A service company surveys and samples ground that people should not walk on, such as old tips and contaminated yards. It builds its own field equipment and needs a radio-driven rover with a mounted robot arm. The operator stands in sight of it. The rover crosses gravel, grass and soft sand, picks samples and tools off the ground ahead of it, and carries them back. It works in dry weather but stands out in dew.

It travels in a van. If the power fails or somebody presses its emergency stop, it must stay where it is and keep hold of its load. Releasing the stop must not start anything. The company's other tools must fit the end of the arm.

The maker is a general engineering shop with machining, fabrication, sheet-metal work and printing. It has the usual outside suppliers for castings, mouldings, forgings, gears, springs, coatings, electronics and catalogue parts.

| Need | Target or limit |
|---|---|
| Number a year | 1 |
| Load in the grip, at any reach | 5 kg |
| Reach, first lifting joint to grip | at least 1,050 mm |
| Width of object held | up to 70 mm |
| Mass without load | at most 43 kg |
| Stowed length × width × height | at most 1,150 × 1,250 × 1,150 mm |
| Speed on level ground, arm stowed | at least 0.8 m/s |
| Slope driven and parked on, arm stowed with load | 15° |
| One wheel on a stone, all others still on the ground | 200 mm |
| Supply | 22.2 V battery; 300 W on average for 1 h |
| Tool mounting | four M4 screws on a 31.5 mm circle |

## Design

The load at full reach sizes almost everything, so I start there. I expect to miss the 43 kg, so I size for an estimated 49.3 kg plus the 5 kg load: 54.3 kg, or 533 N.

**Keeping every wheel on the ground**

A rigid frame on four wheels lifts one as soon as another climbs a stone. Six wheels on linked legs would climb better, but each driven wheel weighs about 4 kg, and I have none to spare. I choose four wheels on two rockers, one each side, joined by a differential that keeps the tray at their mean pitch. With a 750 mm wheelbase, a 200 mm stone turns one rocker by asin(200/750) = 15°, of which the tray takes half. The rockers have ±25°.

A differential bar would sweep across the deck where the arm and boards must go. Four bought mitre gears of module 3 sit in the middle instead, in a closed frame of milled and sawn blocks. With the arm straight ahead, load, arm and turret, less the battery in the tail, pull about 120 N m forward of the pivots, so each rocker shaft carries 60 N m.

Each rocker is two 50 × 1.5 mm tubes welded at right angles to a keyed hub. The 7075 shaft is 20 mm at the outer bearing. If the whole rover leans on one side, it bends there by 533 N × 0.215 m = 115 N m, or 146 MPa. Four coil springs centre the rockers when a wheel goes light, and a rubber buffer inside each ends the travel.

Soft sand asks for balloon tyres, 290 mm across. The rover steers by driving its sides at different speeds; steered wheels would add up to four more drives. Turning on the spot at a friction of 0.6 asks about 9 N m a wheel, and a 15° slope asks 533 × sin 15° × 0.145 / 4 = 5 N m. A 2.2 N m gearmotor and a 10:1 worm reducer give 17 N m. The motor lies inside the leg, out of the way of stones. A 10:1 worm does not lock, so each motor has a power-off brake, worth 20 N m at the wheel. The axle is 42CrMo4: with all the weight on one wheel, its 14 mm journal sees 533 N × 0.0985 m = 52 N m, or 196 MPa.

**Holding 5 kg at 1.2 m**

The upper arm is 460 mm, the forearm 430, and the pads lie 310 beyond the wrist: 1,200 mm. Five axes let the tool point down and turn about itself. The turret stands 142 mm ahead of the tray's middle, so the fingers can pick vertically about 270 mm ahead of the tyres.

Linear actuators would be light, but their lever shrinks towards the ends of travel, and I want 145° at the shoulder and 170° at the elbow. Self-locking worm reducers give that range and hold without current. I put each link's estimated mass at or near its far end:

- Shoulder: 59 N m from the load and 49 from the arm make 108. The drive gives 115.
- Elbow: 49 N × 0.74 m = 36, plus 14.5, makes 50.5. The drive gives 55.
- Wrist pitch: 49 N × 0.31 m = 15, plus 2, makes 17. A thin object lies 19 mm further out and asks 49 N × 0.329 m + 2 = 18.1, just more than an 18 N m motor has. The drive gives 22. Its case may be no thicker than 27 mm, as the wrist turns 1 mm beside it.
- Wrist roll: 5 N m holds the load up to 100 mm off its axis.
- Turret: 8 N m through a 17:68 gear pair gives 29 after losses. Swinging the full reach across a 15° slope would ask 102 × sin 15° = 26.

The turret needs a wide hollow. Its 64 mm bore takes the coupling of the shoulder motor, which hangs upright below, with the arm's leads beside it; a solid post would push both outside. Two 80 mm bearings, 30 mm apart between centres, each take 102 / 0.03 = 3.4 kN.

Each arm link is a pair of 5 mm 6061 plates that straddle the reducers and share each joint's load between both ends of its shaft. A single tube would need a fork at each joint. In the upper arm the truss windows leave 9 mm chords; at the first window, 84 N m over 71 mm puts only 13 MPa in them, where 6061 yields at about 240.

The gripper moves two parallel fingers by an M6 screw, which holds without power. At 0.5 N m and an assumed screw efficiency of 0.25, the thrust is 785 N, and the cranks turn that into about 120 N a finger when nearly shut. Two rubber faces at a friction of 0.5 then hold 120 N against a load of 49.

**One rover a year**

No moulds or dies pay at this volume. The tray is square 6061 tube, sawn and TIG welded, 900 × 620 × 130 mm. Welding pulls it out of true, so the members under differential and arm are drilled afterwards through one jig plate, and every foot stands on a picked shim. Those members have 2.5 mm walls where most tubes have 1.2.

Most plates and brackets are laser cut; hubs, shafts, the turret housing and the motor mounts are turned. Guards, gripper body and fingers are sintered in PA12, which gives pockets and hoods without extra set-ups. Reducers, gearmotors, bearings, mitre gears, wheels and most of the electronics are bought.

**Power, leads and the stop**

A 22.2 V, 20 Ah pack holds 444 Wh. It lies in the tail, against the arm's weight. The stop opens the drives' supply and drops a contactor, which only a separate reset button closes again. Logic is fed ahead of the stop, so the joints' positions are not lost.

The arm's leads lie in a loose coil in a pot under the turret, which winds and unwinds over ±174° between two stop pins. All but the shoulder motor's rise through the spindle, with a loop or coil at shoulder, elbow and wrist roll. Each wheel motor's lead leaves its leg through a sealed gland and a drip loop to a plug.

The order is: weld and drill the tray, fit the floor, slide in the bench-built differential, then add rockers, springs and wheels. Boards, turret, arm and harness follow, and the pack is plugged in last, before the lid is shut. The gripper comes off with one shoulder screw and one plug.

**Check against the brief**

- Number a year, 1: met, with no tooling beyond drilling jigs.
- Load, 5 kg at any reach: not yet sure. Rated torque is 6 to 9% above the need at shoulder and elbow, with the pads 60 mm apart. The wrist's 22 N m covers a thin object's 18.1. At shoulder and elbow the thin object adds 49 N × 0.019 m = 0.9 N m, and a self-locking roll motor, heavier by a guess of 0.2 kg, would add 1.9 and 1.0. That makes 111 of the shoulder's 115 and 52 of the elbow's 55, so both must be tried with 5 kg at full reach. On level ground with the arm straight ahead, 75 N m tips and about 147 holds.
- Reach: met, 1,184 mm at the least, with the fingers wide open.
- Object width: met, 80 mm.
- Mass: missed. My estimate is 50 kg without cables, about 16% over. Wheels with their drives are 16 kg of it, the lid with its fittings 0.6. The cables, I guess, add 1.5 and a self-locking roll motor 0.2: about 52 in all. The loads worked out from 533 N then grow by 5%. Rocker shafts at 153 MPa and axles at 206 can bear that, even with 2.5 times as much in their corners, as they yield near 500 and 650; the wheel drives give 17 N m for 9.5. The legs' welds have still to be worked out. I know no cheap way to lose 9 kg, so I ask the buyer: may it weigh 52 kg?
- Stowed size: met, about 1,040 × 1,130 × 1,010 mm.
- Speed: met, 0.91 m/s at 22.2 V, and 0.8 until the pack falls to about 19.5 V.
- Slope: drive and brakes meet 15°. I estimate that a wheel lifts at 25° with the arm folded; to be tested.
- Stone of 200 mm: met by the rockers, with 8° of the 25° used. How steep a stone a 290 mm wheel can climb to that height is to be tested.
- Running time: met, 444 Wh / 300 W = 1.5 h.
- Tool circle: met, four M4 screws through the flange on 31.5 mm.
- Gravel, grass and soft sand: not shown; driving and turning there must be tried with the load.
- Radio: the computer has a 900 MHz set. Its range is to be tried, and a halt on a lost link to be programmed.
- Stop and restart: met by the contactor and reset.
- Holding without power: missed at wrist roll. Brakes, worms and grip screw hold, but wrist roll has no lock, so an off-centre load might turn there; from what offset is to be tested. Its motor must give way to a self-locking worm gearmotor, lying across the wrist and clear of the forearm plates, so that the wrist grows no longer. Its housing, its drive to the roll shaft and the way of the leads past it have still to be worked out.

The other weak spots are my own trade-offs, and still open. At full reach I estimate that a wheel lifts on only 7.5°, so the controller stops the rover at 4° and slows it to 0.3 m/s whenever the arm is out. It also keeps the arm from reaching out where the ground is too steep for that pose. Tilting the loaded rover must confirm these limits before release. Peak torques at wheels, shoulder and elbow exceed the reducers' ratings and are for moments only: 24 N m on 20, 160 on 120 and 75 on 60. The reducers' maker must allow that, or I lower the drivers' limits. In an open tray dew would settle on the boards, so a lid of 1 mm sheet hangs on two lift-off hinges at the tail, and two press-on pads hold it shut. A notch lets the wheel lead by that crosses the right rail. At the lid's height the arm's leads sweep about 219 mm round the turret's axis; the lid ends 232 mm behind it, which leaves the front 14 mm of controller and drivers bare. Nose down, dew would run off the lid onto the drivers' terminals, so a bead of sealant along the top of its front edge must lead it off to the sides. The tray's sides are open as well, so every board, the computer's too, must be coated against damp, with its plugs masked. Neither bead nor coating is in the model yet. The plugs ahead of the lid have no cover and can still get damp, so they need sealed housings or a hood. Under the folded arm the lid opens only about 20°, enough for a hand to reach the breaker. With the arm out of the way it can swing right back and hang over the stop switch, so for work with the power on it is lifted off its hinges. As that can be forgotten, it needs a stay that stops it upright. The wheel reducers clear the ground by only about 90 mm; I ask the buyer whether his sites allow that, or it needs larger wheels. In the last degree of rocking, the bowed springs may touch their guides; the bow must be worked out, and the 50 mm guides made narrower if it reaches them.

The model that follows doesn't have the self-locking roll motor yet. I hold back its release for that and the open points above; the mass waits for the buyer's answer.

design.py (build123d, millimetres) builds the pieces and their assembly, and ends with product, the parts list, where each made piece names the folder of its shop programs. Its other words: bodies: what moves as one, the first standing still; joins: how the copies of a body hold; joints: a tree, each at 0 in the pose drawn; stops: copies that meet at the end of a range; loops: pins that close a linkage; couples: gears, screws, belts and cables; rolls: how it runs on the floor; springs: their two ends; cables: drawn only; order: each copy with the way it comes from, and how far; show: about six seconds of the product at work; along: threaded on before the wire is fixed; yearly: how many are made in a year; spec: the ratings, loads, sizes and flows of such a product; drives: what moves each axis; tools: tool points with their payload. Part 1 of 5:

FILE: design.py
"""Four-wheel rover on balloon tyres and sprung differential rockers, with a five-axis arm and a parallel gripper."""

from collections import namedtuple
from itertools import groupby
from math import acos, asin, atan2, cos, degrees, hypot, radians, sin, tan

from build123d import *


# ---------------------------------------------------------------- how sizes are written down

X, Y, Z = Vector(1, 0, 0), Vector(0, 1, 0), Vector(0, 0, 1)
BOTH = (1, -1)
PITCH = {3: 0.5, 4: 0.7, 5: 0.8, 6: 1, 8: 1.25, 12: 1, 16: 1.5}  # metric threads: coarse, but fine on the reset button and the glands
CLEAR = {3: 3.4, 4: 4.5, 5: 5.5, 6: 6.6, 8: 9}  # their clearance holes
SINK = {4: 8.96, 5: 11.2, 6: 13.44, 8: 17.92}  # ISO 10642 heads
KEYS = {4: (4, 2.5, 1.8), 5: (5, 3, 2.3), 6: (6, 3.5, 2.8), 8: (7, 4, 3.3)}  # DIN 6885 by width: height, depth in shaft, depth in hub
EDGE = 0.5  # chamfer on turned edges
PLATE_BREAK, FLOOR_BREAK = 0.3, 0.2  # off the cut edges of arm plates, rails' holes and floor, which are too long to tumble
SLIP = 0.03  # off a shaft that slides into its hub
TIGHT, NYLON_TIGHT = 0.02, 0.03  # off a seat that a bearing or pin is pressed into
SNUG = 0.01  # on a shaft that a bearing is pressed onto
END_GAP = 0.5  # a shaft ends this far inside its hub, so that the end screw clamps

Bore = namedtuple("Bore", "at along d depth thread sink ream", defaults=(0, 0, False))
Turning = namedtuple("Turning", "outside inside", defaults=((),))  # steps of (diameter, length) from z = 0
Keyseat = namedtuple("Keyseat", "shaft width length middle")
Bearing = namedtuple("Bearing", "bore outside width")
Reducer = namedtuple("Reducer", "centres reach crown side hub_side hub bore key flange worm")


def sind(angle):
    return sin(radians(angle))


def cosd(angle):
    return cos(radians(angle))


def polar(r, angle):
    return r * cosd(angle), r * sind(angle)


def circle_of(diameter, count, first=0):
    return [polar(diameter / 2, first + 360 * k / count) for k in range(count)]


def corners_of(length, width):
    return [(a * length / 2, b * width / 2) for a in BOTH for b in BOTH]


def tapped(at, along, d, thread):
    """A blind tapped hole, drilled three pitches deeper than its thread."""
    return Bore(at, along, d, thread + 3 * PITCH[d], thread)


def tapped_through(at, along, d, wall):
    return Bore(at, along, d, wall, wall)


def countersunk(at, along, d, wall):
    return Bore(at, along, CLEAR[d], wall, sink=SINK[d])


def magnet_hole(at, along):
    return Bore(at, along, MAGNET_HOLE, MAGNET[1])


def length_of(piece):
    return sum(length for _, length in piece.outside)


def tapped_ends(piece, d, thread):
    return [tapped((0, 0, 0), Z, d, thread), tapped((0, 0, length_of(piece)), -Z, d, thread)]


# ---------------------------------------------------------------- bought units

ROCKER_BEARING = Bearing(20, 42, 12)  # 6004
TURRET_BEARING = Bearing(80, 100, 10)  # 6816
WRIST_BEARING = Bearing(12, 21, 5)  # 6801
ROLL_BEARING = Bearing(12, 24, 6)  # 6901
GRIP_BEARING = Bearing(8, 16, 5)  # thrust bearing F8-16M

# The reducers mate as the NMRV range does
WHEEL_REDUCER = Reducer(30, 40, 57, 28, 31.5, 25, 14, 5, 55, 18)  # NMRV 030
ELBOW_REDUCER = Reducer(40, 50, 71, 36, 39, 30, 18, 6, 70, 22)  # NMRV 040
SHOULDER_REDUCER = Reducer(50, 60, 84, 43.5, 46, 40, 25, 8, 74, 26)  # NRV 050-VS: no motor flange, and a keyed stub at each end of its worm
WHEEL_RATIO, ELBOW_RATIO, SHOULDER_RATIO = 10, 50, 50
INPUT_FLANGE, INPUT_THICK = 60, 8
INPUT_HOLES, INPUT_PILOT, INPUT_SPIGOT, INPUT_RECESS = corners_of(47.14, 47.14), 38.1, 1.6, 2  # NEMA 23: the motor's spigot enters the reducer's recess
INPUT_BORE, INPUT_KEY, INPUT_DEPTH = 11, 4, 23  # hollow worms of NMRV 030 and 040; the maker's keyed sleeve takes the motor's shaft
SIDE_PILOT, SIDE_HOLES = 60, circle_of(75, 4, 45)  # side flange of the NMRV 040
CHEEK, WORM_JOURNAL = 14, 17
FOOT, FOOT_HOLE, FOOT_NEAR, FOOT_FAR, FOOT_SIDE = 7, 8.5, 40, 64, 35  # feet of the NRV 050: thickness, holes, and their places from the output's middle
SHOULDER_CHEEK, SHOULDER_POCKET, SHOULDER_RIBS = SHOULDER_REDUCER.side - 1, FOOT_SIDE - 12, (-14, -7, 0, 7, 14)  # its sides, its pockets' floors and its ribs
STUB_D, STUB_KEY, STUB_LENGTH, STUB_BACK = 14, 5, 30, 64  # its worm's stubs; the second one begins so far from the middle
STUB_KEY_FROM, STUB_KEY_LENGTH = 3, 20  # from the stub's end

MOTOR_D, MOTOR_PILOT, MOTOR_HOLES = 42, 25, circle_of(35, 4, 45)  # planetary gearmotors of wheels and shoulder
MOTOR_SHAFT, MOTOR_SHAFT_OUT = 8, 22  # with a flat: wheels and elbow
KEYED_SHAFT, KEYED_SHAFT_KEY, KEYED_SHAFT_OUT = 12, 4, 30  # shoulder and turret
WHEEL_MOTOR_LENGTH, SHOULDER_MOTOR_LENGTH = 135, 125
ELBOW_MOTOR, ELBOW_MOTOR_GRIP = (58, 44, 100), 37  # square of its gear case, depth, overall length; what its screws pass through
SOCKET = (12, 8, 4)  # the keyed, latching socket on each motor
SWITCH, MAGNET, MAGNET_HOLE = (14, 8, 3), (4, 2), 4.1  # each arm axis has a Hall switch and a magnet to find its zero by
SWITCH_STAND, SWITCH_GAP = 6, 3  # at shoulder and wrist a block holds the switch face-on, its middle so far from the wall; gap at the wrist
WASHER = 2  # thickness of the large end washers
SLEEVE_D, SLEEVE_BORE, SLEEVE_HOLE = 10, 6.4, 10.2  # sleeves that keep bolts from crushing tubes
TIE_WIDTH, TIE = 4.8, 1.2  # cable ties

# ---------------------------------------------------------------- wheels and rockers

TYRE_D, RIM_D, RIM_HALF, RIM_WELL, RIM_FLOOR = 290, 100, 62, 74, 52
TYRE_SECTION = [(RIM_D / 2, RIM_HALF), (62, 76), (80, 86), (98, 88), (116, 80), (131, 62), (141, 35), (TYRE_D / 2, 0)]  # radius, half width
TYRE_WALL, VALVE_R, VALVE_SEAT = 3, 80, 82
WHEELBASE, TRACK, LEG_Y = 750, 950, 345
WHEEL_OUT = TRACK / 2 - LEG_Y
AXLE_Z, PIVOT_Z = TYRE_D / 2, 538
LEG_SLOPE, ROCK = 45, 25
LEG_REACH = WHEELBASE / 2 * cosd(LEG_SLOPE) + (PIVOT_Z - AXLE_Z) * sind(LEG_SLOPE)  # pivot to axle, along the leg
LEG_RISE = WHEELBASE / 2 * sind(LEG_SLOPE) - (PIVOT_Z - AXLE_Z) * cosd(LEG_SLOPE) + WHEEL_REDUCER.centres  # leg's axis over the pivot
LEG_D, LEG_WALL = 50, 1.5

MOUNT_FLANGE, MOUNT_D, MOUNT_LENGTH, MOUNT_WALL, MOUNT_SOCKET = 78, 61, 82, 6, 40
MOUNT_BAND, MOUNT_RAMP = 16, 4  # the raised band at the mouth takes the leg screws' threads
MOUNT_SLEEVE, MOUNT_NECK = 55, 51  # the neck clears the flange screws' heads
MOUNT_STEPS = ((MOUNT_D, MOUNT_SLEEVE, MOUNT_BAND), (MOUNT_SLEEVE, MOUNT_NECK, MOUNT_SOCKET + 2))  # from one diameter down to the next, so far from the mouth
DOG_D, DOG_LENGTH, DOG_HOLE, DOG_THREAD = 3.5, 2.75, 3.7, 5.25  # ISO 4028 M5 x 8: its point pins the leg, its shoulder presses on it
MOUNT_FACE, MOUNT_BACK = LEG_REACH - WHEEL_REDUCER.flange + INPUT_SPIGOT, INPUT_SPIGOT + MOUNT_WALL  # the spigot's face along the leg; the flange's back from it
MOTOR_MOUNT = Turning([(INPUT_PILOT - SLIP, INPUT_SPIGOT), (MOUNT_FLANGE, MOUNT_WALL), (MOUNT_D, MOUNT_LENGTH - MOUNT_BACK)],
                      [(MOTOR_PILOT, MOUNT_BACK), (MOTOR_D + 3, MOUNT_LENGTH - MOUNT_BACK - MOUNT_SOCKET), (LEG_D + 0.2, MOUNT_SOCKET)])
MOUNT_COUNTERBORE = (8, 4.2)  # it sinks the motor screws' heads under the flange's face
MOUNT_MOTOR_HOLES = [Bore((x, y, MOUNT_COUNTERBORE[1]), Z, CLEAR[4], MOUNT_BACK - MOUNT_COUNTERBORE[1]) for x, y in MOTOR_HOLES]
MOUNT_FLANGE_HOLES = [Bore((x, y, INPUT_SPIGOT), Z, CLEAR[5], MOUNT_WALL) for x, y in INPUT_HOLES]
MOUNT_LEG_HOLES = [tapped_through(tuple(w * MOUNT_D / 2 + Z * (MOUNT_LENGTH - MOUNT_BAND / 2)), -w, 5, 6) for w in (X, Y, -X, -Y)]
MOUNT_DRAIN = [Bore((-MOUNT_NECK / 2, 0, MOUNT_BACK + 4), X, 4, 6)]  # on the underside: the leg breathes and sheds its dew here

HUB_D, HUB_WIDTH, ROCKER_KEY = 36, 60, 6
HUB_NOTCH = HUB_D + 0.2
LEG_END = MOUNT_FACE - MOUNT_LENGTH + MOUNT_SOCKET
SADDLE_BOLTS, SADDLE_BOLT_HOLE = (245, 288), 7  # their sleeves are bedded in sealant
# The motor's own lead leaves by a gland in a boss under the leg, hangs in a drip loop, and ends in a sealed plug that is tied to the leg
GLAND_AT, GLAND_D, GLAND_THREAD, GLAND_FLATS, GLAND_HEIGHT = 322, 16, 8, 19, 25
BOSS_D, BOSS_LENGTH, BOSS_OUT = 22, 10, LEG_D / 2 + 5
GLAND_BOSS, BOSS_HOLE = Turning([(BOSS_D, BOSS_LENGTH)]), [tapped_through((0, 0, BOSS_LENGTH), -Z, GLAND_D, BOSS_LENGTH)]
PIGTAIL, PIGTAIL_BEND, LEAD_BUSH = 7, 22, (11, 2)
WHEEL_PLUG_AT, WHEEL_PLUG_D, WHEEL_PLUG_LENGTH, LEG_TIE_AT = 194, 20, 56, 208
WHEEL_PLUG_DOWN = (LEG_D + WHEEL_PLUG_D) / 2
LEG_HOLES = [*(Bore((s, -LEG_D / 2, 0), Y, SLEEVE_HOLE, LEG_D) for s in SADDLE_BOLTS),
             *(Bore(tuple(w * LEG_D / 2 + X * (LEG_END - MOUNT_SOCKET + MOUNT_BAND / 2)), -w, DOG_HOLE, LEG_WALL + 1) for w in (Y, Z, -Y, -Z)),
             Bore((GLAND_AT, 0, -LEG_D / 2), Z, BOSS_D + 0.25, 6)]

THIN, SHEET, PLATE, BEND_R = 2, 3, 5, 2  # upright and level sheets of the spring brackets, arm plate, inside bend radius
SADDLE_OUT, SADDLE_DOWN, SPRING_LEAN = 228, 112, 15  # middle of the saddle's top from the pivot; the spring's lean from upright
SADDLE_LENGTH, SADDLE_SKIRT, SADDLE_WALL, SADDLE_LEAN = 86, 24, 1.5, LEG_SLOPE - SPRING_LEAN
SADDLE_SPAN = LEG_D + 2 * SADDLE_WALL + 0.06


def saddle_over_pivot(lean):
    """Height of the saddle's middle over the pivot, along a line that leans so far outward."""
    return SADDLE_OUT * sind(lean) - SADDLE_DOWN * cosd(lean)


SADDLE_HEIGHT, SADDLE_ALONG = saddle_over_pivot(LEG_SLOPE) - LEG_RISE, saddle_over_pivot(LEG_SLOPE + 90)  # over the leg's axis, and along it


def over_leg(x):
    """Depth of the leg's axis under the saddle's top, x from the saddle's middle."""
    return (SADDLE_HEIGHT + x * sind(SADDLE_LEAN)) / cosd(SADDLE_LEAN)


SADDLE_CHEEK = [(s * SADDLE_LENGTH / 2, over_leg(s * SADDLE_LENGTH / 2) + SADDLE_SKIRT) for s in BOTH]
SADDLE_HOLES = [(x, over_leg(x)) for x in ((s - SADDLE_ALONG) * cosd(SADDLE_LEAN) - SADDLE_HEIGHT * sind(SADDLE_LEAN) for s in SADDLE_BOLTS)]
SPRING_D, SPRING_WIRE, SPRING_COILS, SPRING_FREE = 62, 3.7, 8.5, 285  # the half turn keeps its force near the axis
SEAT_FLANGE, SEAT_SPIGOT, SEAT_HEIGHT, SEAT_FLOOR = 3, 5, 15, 8  # over its spigot the seat is narrower, so that the coils can lean
SEAT_FOOT = [(SPRING_D, SEAT_FLANGE), (54, SEAT_SPIGOT)]
SPRING_SEAT = Turning([*SEAT_FOOT, (44, SEAT_HEIGHT - SEAT_FLANGE - SEAT_SPIGOT)], [(CLEAR[6], SEAT_FLOOR), (14, SEAT_HEIGHT - SEAT_FLOOR)])
CUP_D, CUP_BORE, CUP_HEIGHT = 50, 44, 40  # the upper seat reaches down round the buffer and guides the coils against buckling
UPPER_SEAT = Turning([*SEAT_FOOT, (CUP_D, CUP_HEIGHT - SEAT_FLANGE - SEAT_SPIGOT)], [(CLEAR[6], SEAT_HEIGHT), (CUP_BORE, CUP_HEIGHT - SEAT_HEIGHT)])
CUP_PILOT = Bore((0, 0, CUP_HEIGHT), -Z, 14, CUP_HEIGHT - SEAT_HEIGHT)  # its drill's point stays in the floor
BUFFER_R, BUFFER_HEIGHT = 15, 35  # the domed bump stop inside each spring ends the travel 7 before the coils close
DOME_UP = (saddle_over_pivot(SPRING_LEAN) + SEAT_HEIGHT + BUFFER_R - saddle_over_pivot(SPRING_LEAN - ROCK)) / cosd(ROCK)  # it meets the lower seat at full rock
SPRING_ROOM = DOME_UP - BUFFER_R + BUFFER_HEIGHT + SEAT_HEIGHT  # saddle to shelf
SPRING_FITTED = SPRING_ROOM - 2 * SEAT_FLANGE

AXLE_D, DISC_D, DISC_THICK, DISC_HOLES = 20, 63, 4, circle_of(50, 4, 45)  # inside the rim
DISC_HUB, DISC_BORE, DISC_LENGTH = 27, 15, 35  # the drive disc's keyed hub takes the place of the rim's outer bush
DRIVE_DISC = Turning([(DISC_HUB - 0.1, DISC_LENGTH - DISC_THICK), (DISC_D, DISC_THICK)], [(DISC_BORE, DISC_LENGTH)])
DRIVE_DISC_HOLES = [Bore((x, y, DISC_LENGTH), -Z, CLEAR[5], DISC_THICK) for x, y in DISC_HOLES]
DISC_FACE = WHEEL_OUT + RIM_FLOOR + DISC_THICK
AXLE_SEAT = 2 * WHEEL_REDUCER.hub_side - END_GAP
AXLE = Turning([(WHEEL_REDUCER.bore - SLIP, AXLE_SEAT), (AXLE_D - 0.1, DISC_FACE - DISC_LENGTH - WHEEL_REDUCER.hub_side), (DISC_BORE - SLIP, DISC_LENGTH - END_GAP)])
AXLE_KEY = Keyseat(WHEEL_REDUCER.bore, WHEEL_REDUCER.key, 40, AXLE_SEAT / 2 - 5)
WHEEL_KEY = Keyseat(DISC_BORE, 5, 28, length_of(AXLE) - 16.5)  # its flank bears 70 MPa at the peak of 24 N m
AXLE_FILLET, HUB_CHAMFER = 0.8, 1  # the journal's radius lies in the chamfer of the reducer's hollow shaft
AXLE_WAIST, AXLE_RAMP, AXLE_WAISTS = 15, 5, ((AXLE_SEAT + 6, AXLE_SEAT + 46), (AXLE_SEAT + 62, AXLE_SEAT + 116))  # the rim sits on the land between them
AXLE_HOLES = [tapped((0, 0, 0), Z, 5, 12), tapped((0, 0, length_of(AXLE)), -Z, 6, 12)]

# ---------------------------------------------------------------- tray

TRAY_L, TRAY_W, TRAY_H, TRAY_Z = 900, 620, 130, 500
TUBE, TUBE_WALL, RAIL_WALL, LOAD_WALL, FLOOR = 25, 1.2, 1.5, 2.5, 0.8  # thicker in the lower rails, and under differential and arm
TUBE_CORNER = 0.4  # the radius that the tube is extruded with
TRAY_TOP, DECK_Z, UNDER_Z = TRAY_Z + TRAY_H, TRAY_Z + TUBE, TRAY_Z - FLOOR
# The members are drilled in one jig after welding. Differential and arm stand on a shim at each bolt, picked by feeler gauge from 0.3 to 2 thick
SHIM, BOLT_HOLE, MEMBER_SLEEVE_HOLE = (TUBE, 16, 1), 7, 10.6  # each bolt floats 0.5 with its sleeve
SEAT_Z = DECK_Z + SHIM[2]
POST_LENGTH, MEMBER_LENGTH, SHORT_LENGTH = TRAY_H - 2 * TUBE, TRAY_W - 2 * TUBE, 222
FLOOR_MEMBERS, BEARING_MEMBER, SHORT_MEMBER, ARM_MEMBER = (-321, -210, 328), 55, 130, 238
RAIL_TIES, TIE_HOLE = (140, 200, 375, 432), 4  # spare holes, which vent the welds too; their rims are broken
PILOT = 2.2  # for tapping screws of 2.9, whose pitch suits the thin walls
FLOOR_SCREWS, FLOOR_LAP = (-245, -100, 100, 245), 5  # across the tray; how far the floor reaches under the side rails
ARM_BOLT_Y = 90

COVER, COVER_WIDTH, COVER_DROP, COVER_LIP, COVER_OUT, COVER_HOLE, COVER_SCREWS = 1.5, 118, 205, 27, 385, 28, (-35, 35)  # lip
COVER_TOP = TRAY_TOP + COVER + BEND_R
COVER_SPAN = COVER_OUT - (TRAY_W / 2 - TUBE - COVER)
COVER_PIVOT, COVER_SCREW_DOWN = COVER_TOP - PIVOT_Z, COVER_TOP - TRAY_TOP + TUBE / 2

FIN_X, FIN_Z, FIN_HEIGHT, SHELF_OUT, SHELF_LENGTH, GUSSET_DROP, GUSSET_TOE = 313, 504, 170, 80, 80, 80, 8
SPRING_TOP = (SADDLE_OUT + SPRING_ROOM * sind(SPRING_LEAN), PIVOT_Z - SADDLE_DOWN + SPRING_ROOM * cosd(SPRING_LEAN))
SHELF_Z = SPRING_TOP[1] - (FIN_X - SPRING_TOP[0]) * tan(radians(SPRING_LEAN))  # where the shelf's underside meets the fin
SHELF_HOLE = ((FIN_X - SPRING_TOP[0] - SHEET * sind(SPRING_LEAN)) / cosd(SPRING_LEAN), LEG_Y - TRAY_W / 2)
PANEL_Y, PANEL_SIDES, PANEL_HEIGHT, STOP_BODY, STOP_SCREWS = -240, (-32, 58), 110, 42, (-28, 28)  # stop switch on the tail, clear of wheels and springs
RESET_AT, RESET_D, RESET_THREAD, RESET_DEPTH = 44, 12, 12, 20  # the reset button beside it
PANEL_HOLES = [tapped_through((0, y, SHEET), -Z, 3, SHEET) for y in STOP_SCREWS]
HINGE_Y, HINGE_LENGTH, HINGE_WIDTH, HINGE_LEAF, HINGE_SCREWS = 155, 50, 20, 1.5, (-16, 16)
LID, LID_X, LID_WIDTH, LID_LIP, LID_NOTCH = 1, (-444, -90), 612, 15, ((-184, -140), 255)  # it ends clear of the arm's leads; notch for a wheel lead
LID_PAD, LID_PAD_AT = (40, 18, 6), (-116, 296)  # as thick as the hinges' knuckles

RAIL_HOLES = [Bore((s * x, -TUBE / 2, 0), Y, TIE_HOLE, 3, sink=TIE_HOLE + 2 * PLATE_BREAK) for x in RAIL_TIES for s in BOTH]
COVER_PILOTS = [Bore((x, TUBE / 2, 0), -Y, PILOT, 3) for x in COVER_SCREWS]
HINGE_PILOTS = [Bore((s * HINGE_Y + d, 0, TUBE / 2), -Z, PILOT, 3) for s in BOTH for d in HINGE_SCREWS]
FLOOR_PILOTS = [Bore((y, 0, -TUBE / 2), Z, PILOT, 3) for y in FLOOR_SCREWS]
POST_VENT = [Bore((0, TUBE / 2, 0), -Y, TIE_HOLE, 3)]

# ---------------------------------------------------------------- differential

MITRE_MODULE, MITRE_TEETH, MITRE_FACE, MITRE_FRONT, MITRE_HUB = 3, 20, 12, 23.5, 36
MITRE_THINNING = 0.1
SIDE_GEAR_BACK, GEAR_PIN, GEAR_PIN_AT = 54, 6, 42
BLOCK_THICK, BLOCK_BOSS, BLOCK_FOOT, BLOCK_LIP, BLOCK_FILLET = 16, 56, 20, 36, 8
BLOCK_LENGTH, BLOCK_SOLE = 2 * BEARING_MEMBER + TUBE, SEAT_Z - PIVOT_Z
BLOCK_SHOULDER = BLOCK_THICK - ROCKER_BEARING.width
BEARING_BLOCK_FOOT = (BLOCK_SOLE, BLOCK_SOLE + BLOCK_FOOT)
BLOCK_HOLES = [tapped_through((s * BEARING_MEMBER, BLOCK_SOLE, BLOCK_THICK / 2), Y, 6, BLOCK_FOOT) for s in BOTH]
INNER_SEAT, OUTER_SEAT = SIDE_GEAR_BACK, 254  # where each bearing begins, from the tray's middle
SPACER_FROM, HUB_FROM = OUTER_SEAT + ROCKER_BEARING.width, LEG_Y - HUB_WIDTH / 2
ROCKER_D, ROCKER_BAR = ROCKER_BEARING.bore, 25
WELD_SLIP = 0.06  # off the shaft: the hub's bore closes a little in welding
ROCKER_SHAFT = Turning([(ROCKER_D - SLIP, INNER_SEAT - MITRE_FRONT), (ROCKER_D + SNUG, ROCKER_BEARING.width),
                        (ROCKER_BAR, OUTER_SEAT - INNER_SEAT - ROCKER_BEARING.width),
                        (ROCKER_D + SNUG, ROCKER_BEARING.width), (ROCKER_D - WELD_SLIP, HUB_FROM + HUB_WIDTH - END_GAP - SPACER_FROM)])
ROCKER_SEAT = Keyseat(ROCKER_D, ROCKER_KEY, 45, LEG_Y - MITRE_FRONT)
ROCKER_PIN_HOLE = [Bore((ROCKER_D / 2, 0, GEAR_PIN_AT - MITRE_FRONT), -X, GEAR_PIN - TIGHT, ROCKER_D, ream=True)]
ROCKER_END_HOLE = [tapped((0, 0, length_of(ROCKER_SHAFT)), -Z, 8, 16)]
ROCKER_SPACER = Turning([(24, HUB_FROM - SPACER_FROM)], [(ROCKER_D + 0.25, HUB_FROM - SPACER_FROM)])
ROCKER_HUB = Turning([(HUB_D, HUB_WIDTH)], [(ROCKER_D, HUB_WIDTH)])
CROSS_D, CROSS_BORE, CROSS_BLOCK, CROSS_BOLTS, THRUST_WASHER = 16, 10, (2 * (INNER_SEAT - BLOCK_SHOULDER), TUBE, 30), (-25, 25), 1.5
IDLER_BACK = BEARING_MEMBER - TUBE / 2 - THRUST_WASHER - 0.05
CROSS_COLLAR = 2 * MITRE_FRONT - 0.2
CROSS_SHAFT = Turning([(CROSS_D - SLIP, (BLOCK_LENGTH - CROSS_COLLAR) / 2), (20, CROSS_COLLAR), (CROSS_D - SLIP, (BLOCK_LENGTH - CROSS_COLLAR) / 2)])
CROSS_SHAFT_BORE = [Bore((0, 0, 0), Z, CROSS_BORE, BLOCK_LENGTH)]
CROSS_AXIS = -BLOCK_SOLE - CROSS_BLOCK[2] / 2
# Two cross blocks and two gear blocks make a closed frame, with a dowel and a screw at each corner: it alone sets the four meshes
FRAME_DOWEL, FRAME_DOWEL_IN, FRAME_DOWEL_Z, FRAME_SCREW_Z = 5, 10, -6, 9  # heights over the pivot
GEAR_BLOCK_FOOT = (BLOCK_SOLE + 0.5, BLOCK_SOLE + CROSS_BLOCK[2])
GEAR_BLOCK_HOLES = [Bore((s * BEARING_MEMBER, y, BLOCK_THICK), -Z, d, BLOCK_THICK, ream=ream)
                    for y, d, ream in ((FRAME_DOWEL_Z, FRAME_DOWEL + 0.01, True), (FRAME_SCREW_Z, CLEAR[6], False)) for s in BOTH]
HOOD_WALL, HOOD_UP, HOOD_SCREW = 1.5, 35, 14  # the hood that keeps leads and fingers out of the gears
CROSS_BLOCK_HOLES = [Bore((0, -TUBE / 2, CROSS_AXIS), Y, CROSS_D, TUBE, ream=True),
                     tapped_through((0, 0, CROSS_BLOCK[2] / 2), -Z, 5, CROSS_BLOCK[2] / 2 - CROSS_AXIS - CROSS_D / 2 + 1),
                     tapped((HOOD_SCREW, 0, CROSS_BLOCK[2] / 2), -Z, 4, 8),
                     *(tapped((x, 0, -CROSS_BLOCK[2] / 2), Z, 6, 16) for x in CROSS_BOLTS)]
CROSS_END_HOLES = [*(tapped((s * CROSS_BLOCK[0] / 2, 0, CROSS_AXIS + FRAME_SCREW_Z), -s * X, 6, 16) for s in BOTH),
                   *(Bore((s * CROSS_BLOCK[0] / 2, 0, CROSS_AXIS + FRAME_DOWEL_Z), -s * X, FRAME_DOWEL - TIGHT, FRAME_DOWEL_IN + 1, ream=True) for s in BOTH)]
DIFFERENTIAL_BOLTS = [*CROSS_BOLTS, *(s * (OUTER_SEAT + BLOCK_THICK / 2) for s in BOTH)]
SHORT_MEMBER_Y = (MEMBER_LENGTH - SHORT_LENGTH) / 2


def sleeved_holes(places):
    """Through a member; the lower wall is opened for the sleeve, which bears under the upper wall."""
    return [Bore((y, 0, -TUBE / 2), Z, d, depth) for d, depth in ((BOLT_HOLE, TUBE), (MEMBER_SLEEVE_HOLE, LOAD_WALL + 1)) for y in places]


ARM_MEMBER_HOLES = sleeved_holes([s * ARM_BOLT_Y for s in BOTH])
BEARING_MEMBER_HOLES = sleeved_holes(DIFFERENTIAL_BOLTS + [s * ARM_BOLT_Y for s in BOTH])

# ---------------------------------------------------------------- turret

TURRET_X, TURRET_D, TURRET_TOP, TURRET_THICK, TURRET_YAW = 142, 264, 605, 6, -27
NOTCH, NOTCH_IN = (-78, 45), 66
PANE_LAP, PANE_HOLE = (14, 4), 4  # a clear pane over the notch keeps fingers from between its edges and the drive under it; laps beside and behind
PANE_SCREWS = [(x, -NOTCH_IN - d) for x, far in ((NOTCH[0] - PANE_LAP[0] / 2, 24), (NOTCH[1] + PANE_LAP[0] / 2, 44)) for d in (5, far)]
BASE_THICK, BASE_HALF, BASE_HOLE, BASE_WAIST, BASE_RELIEFS = 8, 105, 96, 74, (71, 112, 195)  # mounting plate
BASE_FROM, BASE_TO, BASE_TOP = BEARING_MEMBER - TUBE / 2, ARM_MEMBER + TUBE / 2, SEAT_Z + BASE_THICK
ARM_BOLTS = [(x, s * ARM_BOLT_Y) for x in (BEARING_MEMBER, ARM_MEMBER) for s in BOTH]
BASE_HOLES = [tapped_through((x - TURRET_X, y, 0), Z, 6, BASE_THICK) for x, y in ARM_BOLTS]
RACE_GAP, HOUSING_D, HOUSING_LIP, HOUSING_SCREWS = 20, 120, 3, circle_of(110, 6)
RACES = 2 * TURRET_BEARING.width + RACE_GAP
TURRET_HOUSING = Turning([(HOUSING_D, RACES + HOUSING_LIP)], [(TURRET_BEARING.outside - TIGHT, RACES), (94, HOUSING_LIP)])
# Two pins end the turret's turn: one bottoms in the housing, 3 under the disc screws' tips, and one is flush with the spindle's top
STOP_PIN, STOP_PIN_R, STOP_PIN_OUT = (6, 20), 55, 5
TURRET_SWING = 180 - 2 * degrees(asin(STOP_PIN[0] / 2 / STOP_PIN_R))
HOUSING_HOLES = [*(tapped((x, y, 0), Z, 5, 14) for x, y in HOUSING_SCREWS),
                 Bore((-STOP_PIN_R, 0, RACES + HOUSING_LIP), -Z, STOP_PIN[0] - TIGHT, STOP_PIN[1] - STOP_PIN_OUT, ream=True)]
BASE_HOUSING_HOLES = [Bore((x, y, 0), Z, CLEAR[5], BASE_THICK) for x, y in HOUSING_SCREWS]
RACE_SPACER = Turning([(TURRET_BEARING.outside - 0.2, RACE_GAP - 0.1)], [(94, RACE_GAP - 0.1)])
INNER_SHOULDER = 86  # what bears on the inner rings
INNER_SPACER = Turning([(INNER_SHOULDER, RACE_GAP)], [(TURRET_BEARING.bore + 0.2, RACE_GAP)])
GEAR_MODULE, GEAR_TEETH, PINION_TEETH, GEAR_FACE, BACKLASH = 2, 68, 17, 16, 0.12
PINION_X = GEAR_MODULE * (GEAR_TEETH + PINION_TEETH) / 2
# The spindle slides into its inner rings, and the motor plate clamps them; a spigot centres the disc
SPINDLE_Z, DISC_Z = BASE_TOP + END_GAP, TURRET_TOP - TURRET_THICK
SPINDLE_BORE, SPINDLE_WEB, SPINDLE_SPIGOT = 64, (102, 2), (70, 3)
SPINDLE = Turning([(TURRET_BEARING.bore - 0.02, RACES - END_GAP), (INNER_SHOULDER, DISC_Z - GEAR_FACE - SPINDLE_WEB[1] - BASE_TOP - RACES), SPINDLE_WEB,
                   (GEAR_MODULE * (GEAR_TEETH + 2), GEAR_FACE), SPINDLE_SPIGOT], [(SPINDLE_BORE, DISC_Z + SPINDLE_SPIGOT[1] - SPINDLE_Z)])
SPINDLE_TOP = DISC_Z - SPINDLE_Z
SHOULDER_X = -38
WORM_X = SHOULDER_X + SHOULDER_REDUCER.centres
FRONT_FEET, REAR_FEET = ([(SHOULDER_X + x, s * FOOT_SIDE) for s in BOTH] for x in (FOOT_FAR, -FOOT_NEAR))
DISC_SCREWS = [polar(59, s * a) for a in (22, 65, 115, 150) for s in BOTH]  # all round, the last pair beside the rear feet
CLAMP_SCREWS = circle_of((SPINDLE_BORE + TURRET_BEARING.bore) / 2, 6, 30)
SPINDLE_HOLES = [*(tapped_through((x, y, SPINDLE_TOP), -Z, 6, GEAR_FACE) for x, y in DISC_SCREWS),
                 *(Bore((x, y, SPINDLE_TOP), -Z, 8, 12.5, 11) for x, y in FRONT_FEET), *(tapped((x, y, 0), Z, 4, 12) for x, y in CLAMP_SCREWS),
                 Bore((STOP_PIN_R, 0, SPINDLE_TOP), -Z, STOP_PIN[0] - TIGHT, GEAR_FACE, ream=True)]
MOTOR_PLATE_THICK, LEAD_WAY, LEAD_WAY_D = 6, -19.5, 18  # the shoulder's motor hangs on this plate, and the arm's leads rise beside it
MOTOR_PLATE, MOTOR_PLATE_Z = Turning([(INNER_SHOULDER, MOTOR_PLATE_THICK), (SPINDLE_BORE - 0.06, 4)]), BASE_TOP - MOTOR_PLATE_THICK
PLATE_MOTOR_HOLES = [Bore((WORM_X + x, y, length_of(MOTOR_PLATE)), -Z, CLEAR[4], length_of(MOTOR_PLATE)) for x, y in MOTOR_HOLES]
PLATE_CLAMP_HOLES = [Bore((x, y, 0), Z, CLEAR[4], MOTOR_PLATE_THICK) for x, y in CLAMP_SCREWS]
PLATE_BORES = [Bore((WORM_X, 0, 0), Z, MOTOR_PILOT, length_of(MOTOR_PLATE), ream=True), Bore((LEAD_WAY, 0, 0), Z, LEAD_WAY_D, length_of(MOTOR_PLATE))]
# An Oldham coupling takes up what motor and worm are out of line. Its disc is bored through, clear of both shafts, and has play to each hub
COUPLING_D, COUPLING_HUB, COUPLING_TENON, COUPLING_BORE, COUPLING_PLAY = 30, 16, (8, 5.5), 16, 1
STUB_END = TURRET_TOP + SHOULDER_REDUCER.reach - STUB_BACK - STUB_LENGTH
COUPLING_Z = (MOTOR_PLATE_Z + KEYED_SHAFT_OUT, STUB_END + STUB_KEY_FROM)  # the hubs' faces: flush with the motor's shaft, and with the stub's key
COUPLING_DISC = COUPLING_Z[1] - COUPLING_Z[0] - 2 * COUPLING_PLAY
SLEW_CASE, SLEW_MOTOR_D, SLEW_MOTOR_END, SLEW_SHAFT_OUT = ((-23, 23), (-50, 25), (0, 34)), 48, 140, 26
SLEW_SCREWS = [(x, y) for x in (-16, 16) for y in (-38, 16)]
PINION_HUB, PINION_FACE, PINION_Z = 12, 13, BASE_TOP + SLEW_CASE[2][1] + 2
PINION = Turning([(28, PINION_HUB), (GEAR_MODULE * (PINION_TEETH + 2), PINION_FACE)], [(KEYED_SHAFT, PINION_HUB + PINION_FACE)])
PINION_HOLES = [tapped_through((-14, 0, PINION_HUB / 2), X, 5, 9)]
GUARD_GAP, GUARD_WALL, GUARD_LID, GUARD_Z, GUARD_FOOT = 2, 3, 1.5, (PINION_Z, DISC_Z - 1.5), 5  # the hood that closes the pinion in, round and above
GUARD_WIDTH, GUARD_POST, GUARD_TOE, GUARD_SCREWS = 22, (26, 36), 49, ((-6, 43), (6, 43))
BASE_GUARD_HOLES = [tapped_through((PINION_X + x, y, 0), Z, 4, BASE_THICK) for x, y in GUARD_SCREWS]
BASE_SINKS = [countersunk((PINION_X + x, y, 0), Z, 5, BASE_THICK) for x, y in SLEW_SCREWS]
TURRET_SWITCH = (PINION_X, GUARD_POST[1] - SWITCH[1] / 2)  # on top of the guard's post
# Under the floor the arm's leads lie in a loose coil, which winds and unwinds as the turret turns; a pot guards it
MOTOR_HATCH, POT_D, POT_WALL, POT_DEPTH, POT_SCREW_Y, POT_LUG = 116, 140, 1.2, 138, 77, (10, 3)
POT_SCREWS = [(SHORT_MEMBER - TURRET_X, s * POT_SCREW_Y) for s in BOTH]
COIL_R, COIL_TURNS, COIL_PITCH, MOTOR_TIE_Z, BUNDLE = 49, 2.5, 46, 450, 6.5
SHORT_PILOT = [Bore((POT_SCREW_Y - SHORT_MEMBER_Y, 0, -TUBE / 2), Z, PILOT, 3)]

# ---------------------------------------------------------------- arm

SHOULDER_Z, UPPER_ARM, FOREARM = TURRET_TOP + SHOULDER_REDUCER.reach, 460, 430
SHOULDER_ANGLE, ELBOW_ANGLE, PITCH_ANGLE, ROLL_ANGLE = 145, 145, 52, -45  # the folded pose
DISC_SINKS = [countersunk((x, y, TURRET_THICK), -Z, 6, TURRET_THICK) for x, y in DISC_SCREWS]
DISC_FOOT_SINKS = [countersunk((x, y, 0), Z, 8, TURRET_THICK) for x, y in REAR_FEET]
DISC_PANE_HOLES = [tapped_through((x, y, TURRET_THICK), -Z, 3, TURRET_THICK) for x, y in PANE_SCREWS]
DISC_MAGNET = [magnet_hole((*TURRET_SWITCH, 0), Z)]
CLIP_D, CLIP_REACH, CLIP_BAND = 12, 16, 0.8  # the leads' clip, in a foot hole of the reducer's back
SHOULDER_SWITCH = (-35, SHOULDER_REDUCER.reach - FOOT - SWITCH_STAND)  # behind the shoulder's axis and over it, in a pocket of the reducer
ELBOW_SWITCH, ELBOW_HOME = 51, 135  # from the elbow's axis, on the upper arm; the elbow's angle at which the magnet passes

UPPER_WIDTH, FORE_WIDTH, WINDOW, BRACE = 80, 84, 62, 8
UPPER_WINDOWS, FORE_WINDOWS = ((186, 288), (302, 404)), ((42, 128), (226, 316))
UPPER_IN = SHOULDER_REDUCER.hub_side
FORE_IN = UPPER_IN + PLATE + 1
UPPER_NOSE, UPPER_CORNER = 46, 16
UPPER_SPACERS, FORE_SPACERS, SPACER_D = ((150, 22), (150, -22)), ((177, 0), (345, -26)), 14
TIE_SPAN, UPPER_CHORD, FORE_CHORD = PLATE + 10, (UPPER_WIDTH - WINDOW) / 2, (FORE_WIDTH - WINDOW) / 2  # a tie goes round a chord and the leads beside it
UPPER_TIE_AT, FORE_TIE_AT = (sum(UPPER_WINDOWS[0]) / 2, (WINDOW + UPPER_CHORD) / 2), (sum(FORE_WINDOWS[1]) / 2, (WINDOW + FORE_CHORD) / 2)
UPPER_SPACER, FORE_SPACER = Turning([(SPACER_D, 2 * UPPER_IN)]), Turning([(SPACER_D, 2 * FORE_IN)])
UPPER_SPACER_HOLES, FORE_SPACER_HOLES = tapped_ends(UPPER_SPACER, 6, 14), tapped_ends(FORE_SPACER, 6, 14)

HUB_FLANGE = 5
SHOULDER_SPIGOT, SHOULDER_BOSS, SHOULDER_SCREWS = 38, 6, circle_of(50, 6, 30)
SHOULDER_HUB = Turning([(SHOULDER_SPIGOT - 0.2, PLATE), (62, HUB_FLANGE), (SHOULDER_SPIGOT, SHOULDER_BOSS)],
                       [(SHOULDER_REDUCER.bore, PLATE + HUB_FLANGE + SHOULDER_BOSS)])
SHOULDER_HUB_HOLES = [Bore((x, y, PLATE + HUB_FLANGE), -Z, CLEAR[5], HUB_FLANGE) for x, y in SHOULDER_SCREWS]
SHOULDER_SHAFT = Turning([(SHOULDER_REDUCER.bore - SLIP, 2 * (UPPER_IN + length_of(SHOULDER_HUB) - END_GAP))])
SHOULDER_KEY_LENGTH = round(length_of(SHOULDER_SHAFT))  # it fills both hubs, in a keyseat that runs out at both ends
SHOULDER_KEY = Keyseat(SHOULDER_REDUCER.bore, SHOULDER_REDUCER.key, SHOULDER_KEY_LENGTH + 11, length_of(SHOULDER_SHAFT) / 2)
SHOULDER_SHAFT_HOLES = tapped_ends(SHOULDER_SHAFT, 8, 16)

ELBOW_SPIGOT, ELBOW_NECK, ELBOW_SCREWS = 30, FORE_IN + PLATE - ELBOW_REDUCER.hub_side, circle_of(44, 4, 45)
ELBOW_HUB = Turning([(ELBOW_SPIGOT - 0.2, ELBOW_NECK), (55, HUB_FLANGE)], [(ELBOW_REDUCER.bore, ELBOW_NECK + HUB_FLANGE)])
ELBOW_HUB_HOLES = [Bore((x, y, ELBOW_NECK + HUB_FLANGE), -Z, CLEAR[5], HUB_FLANGE) for x, y in ELBOW_SCREWS]
ELBOW_SHAFT = Turning([(ELBOW_REDUCER.bore - SLIP, 2 * (FORE_IN + PLATE + HUB_FLANGE - END_GAP))])
ELBOW_KEY = Keyseat(ELBOW_REDUCER.bore, ELBOW_REDUCER.key, 110, length_of(ELBOW_SHAFT) / 2)
ELBOW_SHAFT_HOLES = tapped_ends(ELBOW_SHAFT, 6, 14)
RING_THICK = UPPER_IN - ELBOW_REDUCER.side
ELBOW_RING = Turning([(86, RING_THICK)], [(SIDE_PILOT, RING_THICK)])
RING_HOLES = [Bore((x, y, 0), Z, CLEAR[6], RING_THICK) for x, y in SIDE_HOLES]

UPPER_HUB_HOLES = [tapped_through((x, y, PLATE), -Z, 5, PLATE) for x, y in SHOULDER_SCREWS]
UPPER_SPACER_SINKS = [countersunk((x, y, PLATE), -Z, 6, PLATE) for x, y in UPPER_SPACERS]
UPPER_REDUCER_SINKS = [countersunk((UPPER_ARM + x, y, PLATE), -Z, 6, PLATE) for x, y in SIDE_HOLES]
UPPER_MAGNET = [magnet_hole((hypot(*SHOULDER_SWITCH), 0, 0), Z)]
FORE_MAGNET = [magnet_hole((*polar(ELBOW_SWITCH, 180 - ELBOW_HOME), 0), Z)]
FORE_HUB_HOLES = [tapped_through((x, y, PLATE), -Z, 5, PLATE) for x, y in ELBOW_SCREWS]
NEAR_SPACER_SINKS = [countersunk((x, y, PLATE), -Z, 6, PLATE) for x, y in FORE_SPACERS]
FAR_SPACER_SINKS = [countersunk((x, -y, PLATE), -Z, 6, PLATE) for x, y in FORE_SPACERS]
FAR_SEAT = [Bore((FOREARM, 0, PLATE), -Z, WRIST_BEARING.outside + SLIP, PLATE, ream=True)]  # the thin ring is bonded in

# ---------------------------------------------------------------- wrist

WRIST_D, WRIST_KEY_WIDTH, BOX = WRIST_BEARING.bore, 4, 48
PITCH_CASE, PITCH_HUB, PITCH_MOTOR = ((-57, 25), (-29, 29), (0, 27)), 20, (36, 122, 8, 19)  # motor: diameter, end, height, depth
PITCH_SCREWS = [(x, y) for x in (-46, 17) for y in (-21, 21)]
PITCH_SINKS = [countersunk((FOREARM + x, y, PLATE), -Z, 5, PLATE) for x, y in PITCH_SCREWS]
PITCH_HUB_OUT = FORE_IN + PLATE + 1
WRIST_COLLAR = 14.6
WRIST_AXLE = Turning([(WRIST_D - SLIP, PITCH_HUB_OUT - END_GAP + BOX / 2), (WRIST_COLLAR, FORE_IN - BOX / 2), (WRIST_D, WRIST_BEARING.width - END_GAP)])
WRIST_MAGNET = [magnet_hole((-WRIST_COLLAR / 2, 0, PITCH_HUB_OUT - END_GAP + FORE_IN - SWITCH_STAND), X)]
WRIST_KEY = Keyseat(WRIST_D, WRIST_KEY_WIDTH, 63, 42)
WRIST_AXLE_HOLES = tapped_ends(WRIST_AXLE, 4, 12)
KNUCKLE_EYE, KNUCKLE_WEB, KNUCKLE_FILLET, KNUCKLE_FLANGE = 26, 16, 6.5, (30, 36)
BOX_SCREWS, BOX_CORNER, BOX_LENGTH, BOX_LEAD_AT, LEAD_HOLE = corners_of(38, 38), 3, 86, 11, 16
BOX_TIE_AT, WRIST_TIE = 66, 5  # the gripper's lead is tied to the housing, and coils round the neck
KNUCKLE_HOLES = [Bore((KNUCKLE_FLANGE[1], y, z), -X, CLEAR[4], KNUCKLE_FLANGE[1] - KNUCKLE_FLANGE[0]) for y, z in BOX_SCREWS]
ROLL_MOTOR_D, ROLL_MOTOR_LENGTH, ROLL_PILOT, ROLL_SHAFT_D, ROLL_SHAFT_OUT, ROLL_SCREWS = 36, 60, 20, 8, 17, circle_of(30, 4, 45)
ROLL_POCKET, ROLL_LIP, ROLL_CAP_BORE, ROLL_RING = 62, 2, 21, 19
ROLL_SEAT = BOX_LENGTH - ROLL_POCKET - ROLL_LIP
ROLL_COLLAR = ROLL_SEAT - 2 * ROLL_BEARING.width
ROLL_FROM = KNUCKLE_FLANGE[1] + BOX_LENGTH - ROLL_SEAT
ROLL_SET_SCREW = ROLL_BEARING.width + ROLL_COLLAR / 2
BOX_REAR_HOLES = [tapped((x, y, 0), Z, 4, 12) for x, y in BOX_SCREWS]
BOX_MOTOR_HOLES = [Bore((x, y, BOX_LENGTH), -Z, CLEAR[3], BOX_LENGTH - ROLL_POCKET) for x, y in ROLL_SCREWS]
BOX_SIDE_HOLES = [Bore((BOX / 2, 0, BOX_LEAD_AT), -X, LEAD_HOLE, 9),  # for the plug
                  Bore((BOX / 2, 0, BOX_LENGTH - ROLL_SEAT + ROLL_SET_SCREW), -X, 6, 13)]  # for the set screw's key
TOOL_FROM, TOOL_FACE, TOOL_PIN_AT, TOOL_BOSS, TOOL_THICK = KNUCKLE_FLANGE[1] + BOX_LENGTH + THIN + 1, 150, 134, 22, 6
TOOL_PIN, TOOL_FLATS, TOOL_FLAT_LENGTH = 4, 20, 15  # a shoulder screw across two flats: the gripper comes off with its flange
ROLL_SHAFT = Turning([(ROLL_BEARING.bore + SNUG, ROLL_BEARING.width), (15, 1), (ROLL_RING, ROLL_COLLAR - 2), (15, 1),
                      (ROLL_BEARING.bore + SNUG, ROLL_BEARING.width),
                      (ROLL_BEARING.bore - SLIP, TOOL_FACE - TOOL_FROM + THIN)])
ROLL_BORE = ROLL_BEARING.outside + 0.01  # the outer rings slide in, and the cap holds them
ROLL_SHAFT_BORE = [Bore((0, 0, 0), Z, ROLL_SHAFT_D, ROLL_SHAFT_OUT)]
ROLL_SHAFT_HOLES = [tapped_through((ROLL_RING / 2, 0, ROLL_SET_SCREW), -X, 5, 7),
                    Bore((ROLL_BEARING.bore / 2, 0, TOOL_PIN_AT - ROLL_FROM), -X, TOOL_PIN, ROLL_BEARING.bore, ream=True)]
TOOL_FLANGE = Turning([(TOOL_BOSS, TOOL_FACE - TOOL_FROM - TOOL_THICK), (40, TOOL_THICK)], [(ROLL_BEARING.bore, TOOL_FACE - TOOL_FROM)])
TOOL_CIRCLE = 31.5  # circle of ISO 9409-1-31.5
TOOL_HOLES = [Bore((x, y, TOOL_FACE - TOOL_FROM - TOOL_THICK), Z, CLEAR[4], TOOL_THICK) for x, y in circle_of(TOOL_CIRCLE, 4)]
TOOL_PIN_HOLE = [Bore((TOOL_FLATS / 2, 0, TOOL_PIN_AT - TOOL_FROM), -X, TOOL_PIN, TOOL_FLATS, ream=True)]
TOOL_MAGNET = [magnet_hole((0, TOOL_BOSS / 2, MAGNET[0]), -Y)]

# ---------------------------------------------------------------- gripper: x along the tool from the wrist's axis, y across the jaws

CRANK_PIVOT, GUIDE_PIVOT, LINK, LINK_WIDTH, LINK_ANGLE = (177, 29), (215, 21), 60, 14, 49
PIN, BUSH, LINK_GAP = 6, 8, PLATE + 0.5  # hardened pins in wrapped bushes
JAW, JAW_OPEN = 30, 40  # each pad from the middle: as it stands, and fully open
TAIL, TAIL_ANGLE, TAIL_HEAD = 20, -131, 8  # the crank's short arm
LINK_SHUT, LINK_OPEN = (degrees(asin(sind(LINK_ANGLE) + (y - JAW) / LINK)) for y in (0, JAW_OPEN))
NUT_AT, NUT_SHUT, NUT_OPEN = (CRANK_PIVOT[0] + TAIL * cosd(a + TAIL_ANGLE) for a in (LINK_ANGLE, LINK_SHUT, LINK_OPEN))
NUT_LENGTH, NUT_WIDTH, NUT_THICK, NUT_CORE, NUT_SLOT, LEAD_D = 16, 25, 10, 9.2, TAIL_HEAD + 0.1, 6
NUT_HOLE = [tapped_through((-NUT_LENGTH / 2, 0, 0), X, LEAD_D, NUT_LENGTH)]
OVERTRAVEL = 0.8  # of the nut once the pads have met: it takes up the pins' play, so that thin things are gripped too
NUT_WALL, COLLAR_AT, COLLAR = NUT_SHUT - NUT_LENGTH / 2 - OVERTRAVEL, NUT_OPEN + NUT_LENGTH / 2, 10
LEAD_THREAD = 39  # greased at assembly with lithium EP 2, as are the slots of the nut and the thrust bearing
LEAD_SCREW = Turning([(LEAD_D, LEAD_THREAD), (10.4, COLLAR), (GRIP_BEARING.bore + SNUG, GRIP_BEARING.width)])
LEAD_RELIEF = (4.6, LEAD_THREAD - 2, LEAD_THREAD)
GRIP_SHAFT, GRIP_SHAFT_OUT, GRIP_MOTOR, GRIP_GEARBOX, GRIP_MOTOR_LENGTH = 4, 13, 25, 19, 45

GRIP_WALL = 3  # behind the bearing, which takes the closing thrust; the screw's greased tip takes that of opening
GRIP_POCKET = GRIP_MOTOR + 0.4  # square: the motor's gear case slides in it but can't turn
GRIP_FLOAT = 0.8  # of the motor along its pocket, each way: more than the screw's end play, so that its shaft carries torque only
GRIP_FACE = COLLAR_AT + COLLAR + GRIP_BEARING.width + GRIP_WALL + GRIP_FLOAT
LEAD_BORE = [Bore((0, 0, length_of(LEAD_SCREW)), -Z, GRIP_SHAFT, 11)]  # it ends in the collar, and leaves the neck solid
LEAD_SET_SCREW = LEAD_THREAD + COLLAR - 3
LEAD_HOLES = [tapped_through((5.2, 0, LEAD_SET_SCREW), -X, 3, 4)]
PALM_THICK, PALM_OUTLINE = 17, [(TOOL_FACE, 25), (168, 39), (215, 34), (268, 21)]
PALM_SCREWS, PALM_SCREW_SEAT, PALM_PIN_LENGTH = ((156, 20), (254, 17)), 11, 26
PALM_PIN_DEPTH = PALM_PIN_LENGTH / 2 + 0.5
PALM_LEAD_AT, PALM_LEAD_SLOT = GRIP_FACE + GRIP_MOTOR_LENGTH + 3.5, (7, 16)  # room behind the motor for its tags, and a way out for its plug
GRIP_PLUG_AT, GRIP_PLUG = 205, (26, 12, 8)  # the in-line plug on the palm's far side
PALM_INSERTS = circle_of(TOOL_CIRCLE, 4, 45)[:2]
KNUCKLE_PIN = (CRANK_PIVOT[0] + LINK * cosd(LINK_ANGLE), CRANK_PIVOT[1] + LINK * sind(LINK_ANGLE))
PIN_STEP = (GUIDE_PIVOT[0] - CRANK_PIVOT[0], GUIDE_PIVOT[1] - CRANK_PIVOT[1])
FINGER_THICK, PAD_LENGTH, PAD_THICK, PAD_AT, PAD_GROOVE = 24, 28, 3, 310, 8  # two pads a finger, out to its square tip; a handle lies in the groove between them
PAD_BACK = JAW + PAD_THICK - KNUCKLE_PIN[1]
PAD_FROM, FINGER_TIP = (PAD_AT + s * (PAD_GROOVE / 2 + PAD_LENGTH) - KNUCKLE_PIN[0] for s in (-1, 1))
FINGER_OUTLINE = [(-11, 12), (-11, -9), (38, -19), (PAD_FROM - 3, PAD_BACK), (FINGER_TIP, PAD_BACK), (FINGER_TIP, PAD_BACK + 18),
                  (92, PAD_BACK + 25), (46, 4)]  # from its first pin
PALM_PIN_HOLES = [Bore((x, s * y, 0), Z, PIN - NYLON_TIGHT, PALM_PIN_DEPTH, ream=True) for x, y in (CRANK_PIVOT, GUIDE_PIVOT) for s in BOTH]
FINGER_HOLES = [Bore((x, y, FINGER_THICK / 2), -Z, PIN - NYLON_TIGHT, FINGER_THICK, ream=True) for x, y in ((0, 0), PIN_STEP)]
LINK_HOLES = [Bore((x, 0, PLATE), -Z, BUSH - TIGHT, PLATE, ream=True) for x in (0, LINK)]

# ---------------------------------------------------------------- electrics

BOARD_AT, BOARD, BOARD_THICK, STANDOFF = (-203, -75), (100, 140), 1.6, 30
BOARD_HOLES = corners_of(BOARD[0] - 10, BOARD[1] - 10)
BOARD_PACK, BOARD_GROUND, BOARD_DRIVE, BOARD_STUD = (-32, -48), (-38, -16), (-12, 2), 8  # middles of the board's three studs, and their height
BOARD_LOGIC, BOARD_COMPUTER, BOARD_SENSE, BOARD_CHOPPER = (40, -46), (26, -60), (40, -37), (-43, 4)  # and of its plugs
BOARD_STOP, BOARD_RESET, BOARD_CONTACTOR = (20, -14), (20, -22), (38, -19)
BOARD_BRAKES = [(40, y) for y in (-10, -2, 6, 14)]
BOARD_OUTLETS = [(x, 53) for x in (-35, -16, 0, 16, 35)]
CONTROLLER_AT, CONTROLLER, CONTROLLER_HOLES = (-108, -75), (64, 108), corners_of(54, 98)
DRIVERS_AT, DRIVER, DRIVER_BASE, DRIVER_SCREWS = [(-115, 30 + 54 * k) for k in range(5)], (76, 48), 14, ((-25, 0), (25, 0))
COMPUTER_AT, COMPUTER, COMPUTER_SCREWS = (283, -135), (58, 150, 50), ((0, -55), (0, 55))
BREAKER_AT, BREAKER, BREAKER_SCREWS = (-268, -220), (44, 74, 34), ((0, -25), (0, 25))
CONTACTOR_AT, CONTACTOR, CONTACTOR_SCREWS = (-172, -215), (36, 54, 42), ((0, -20), (0, 20))
CONTACTOR_STUDS, STUD_HEIGHT = 13, 8  # its studs from its middle; their height, and that of the breaker's
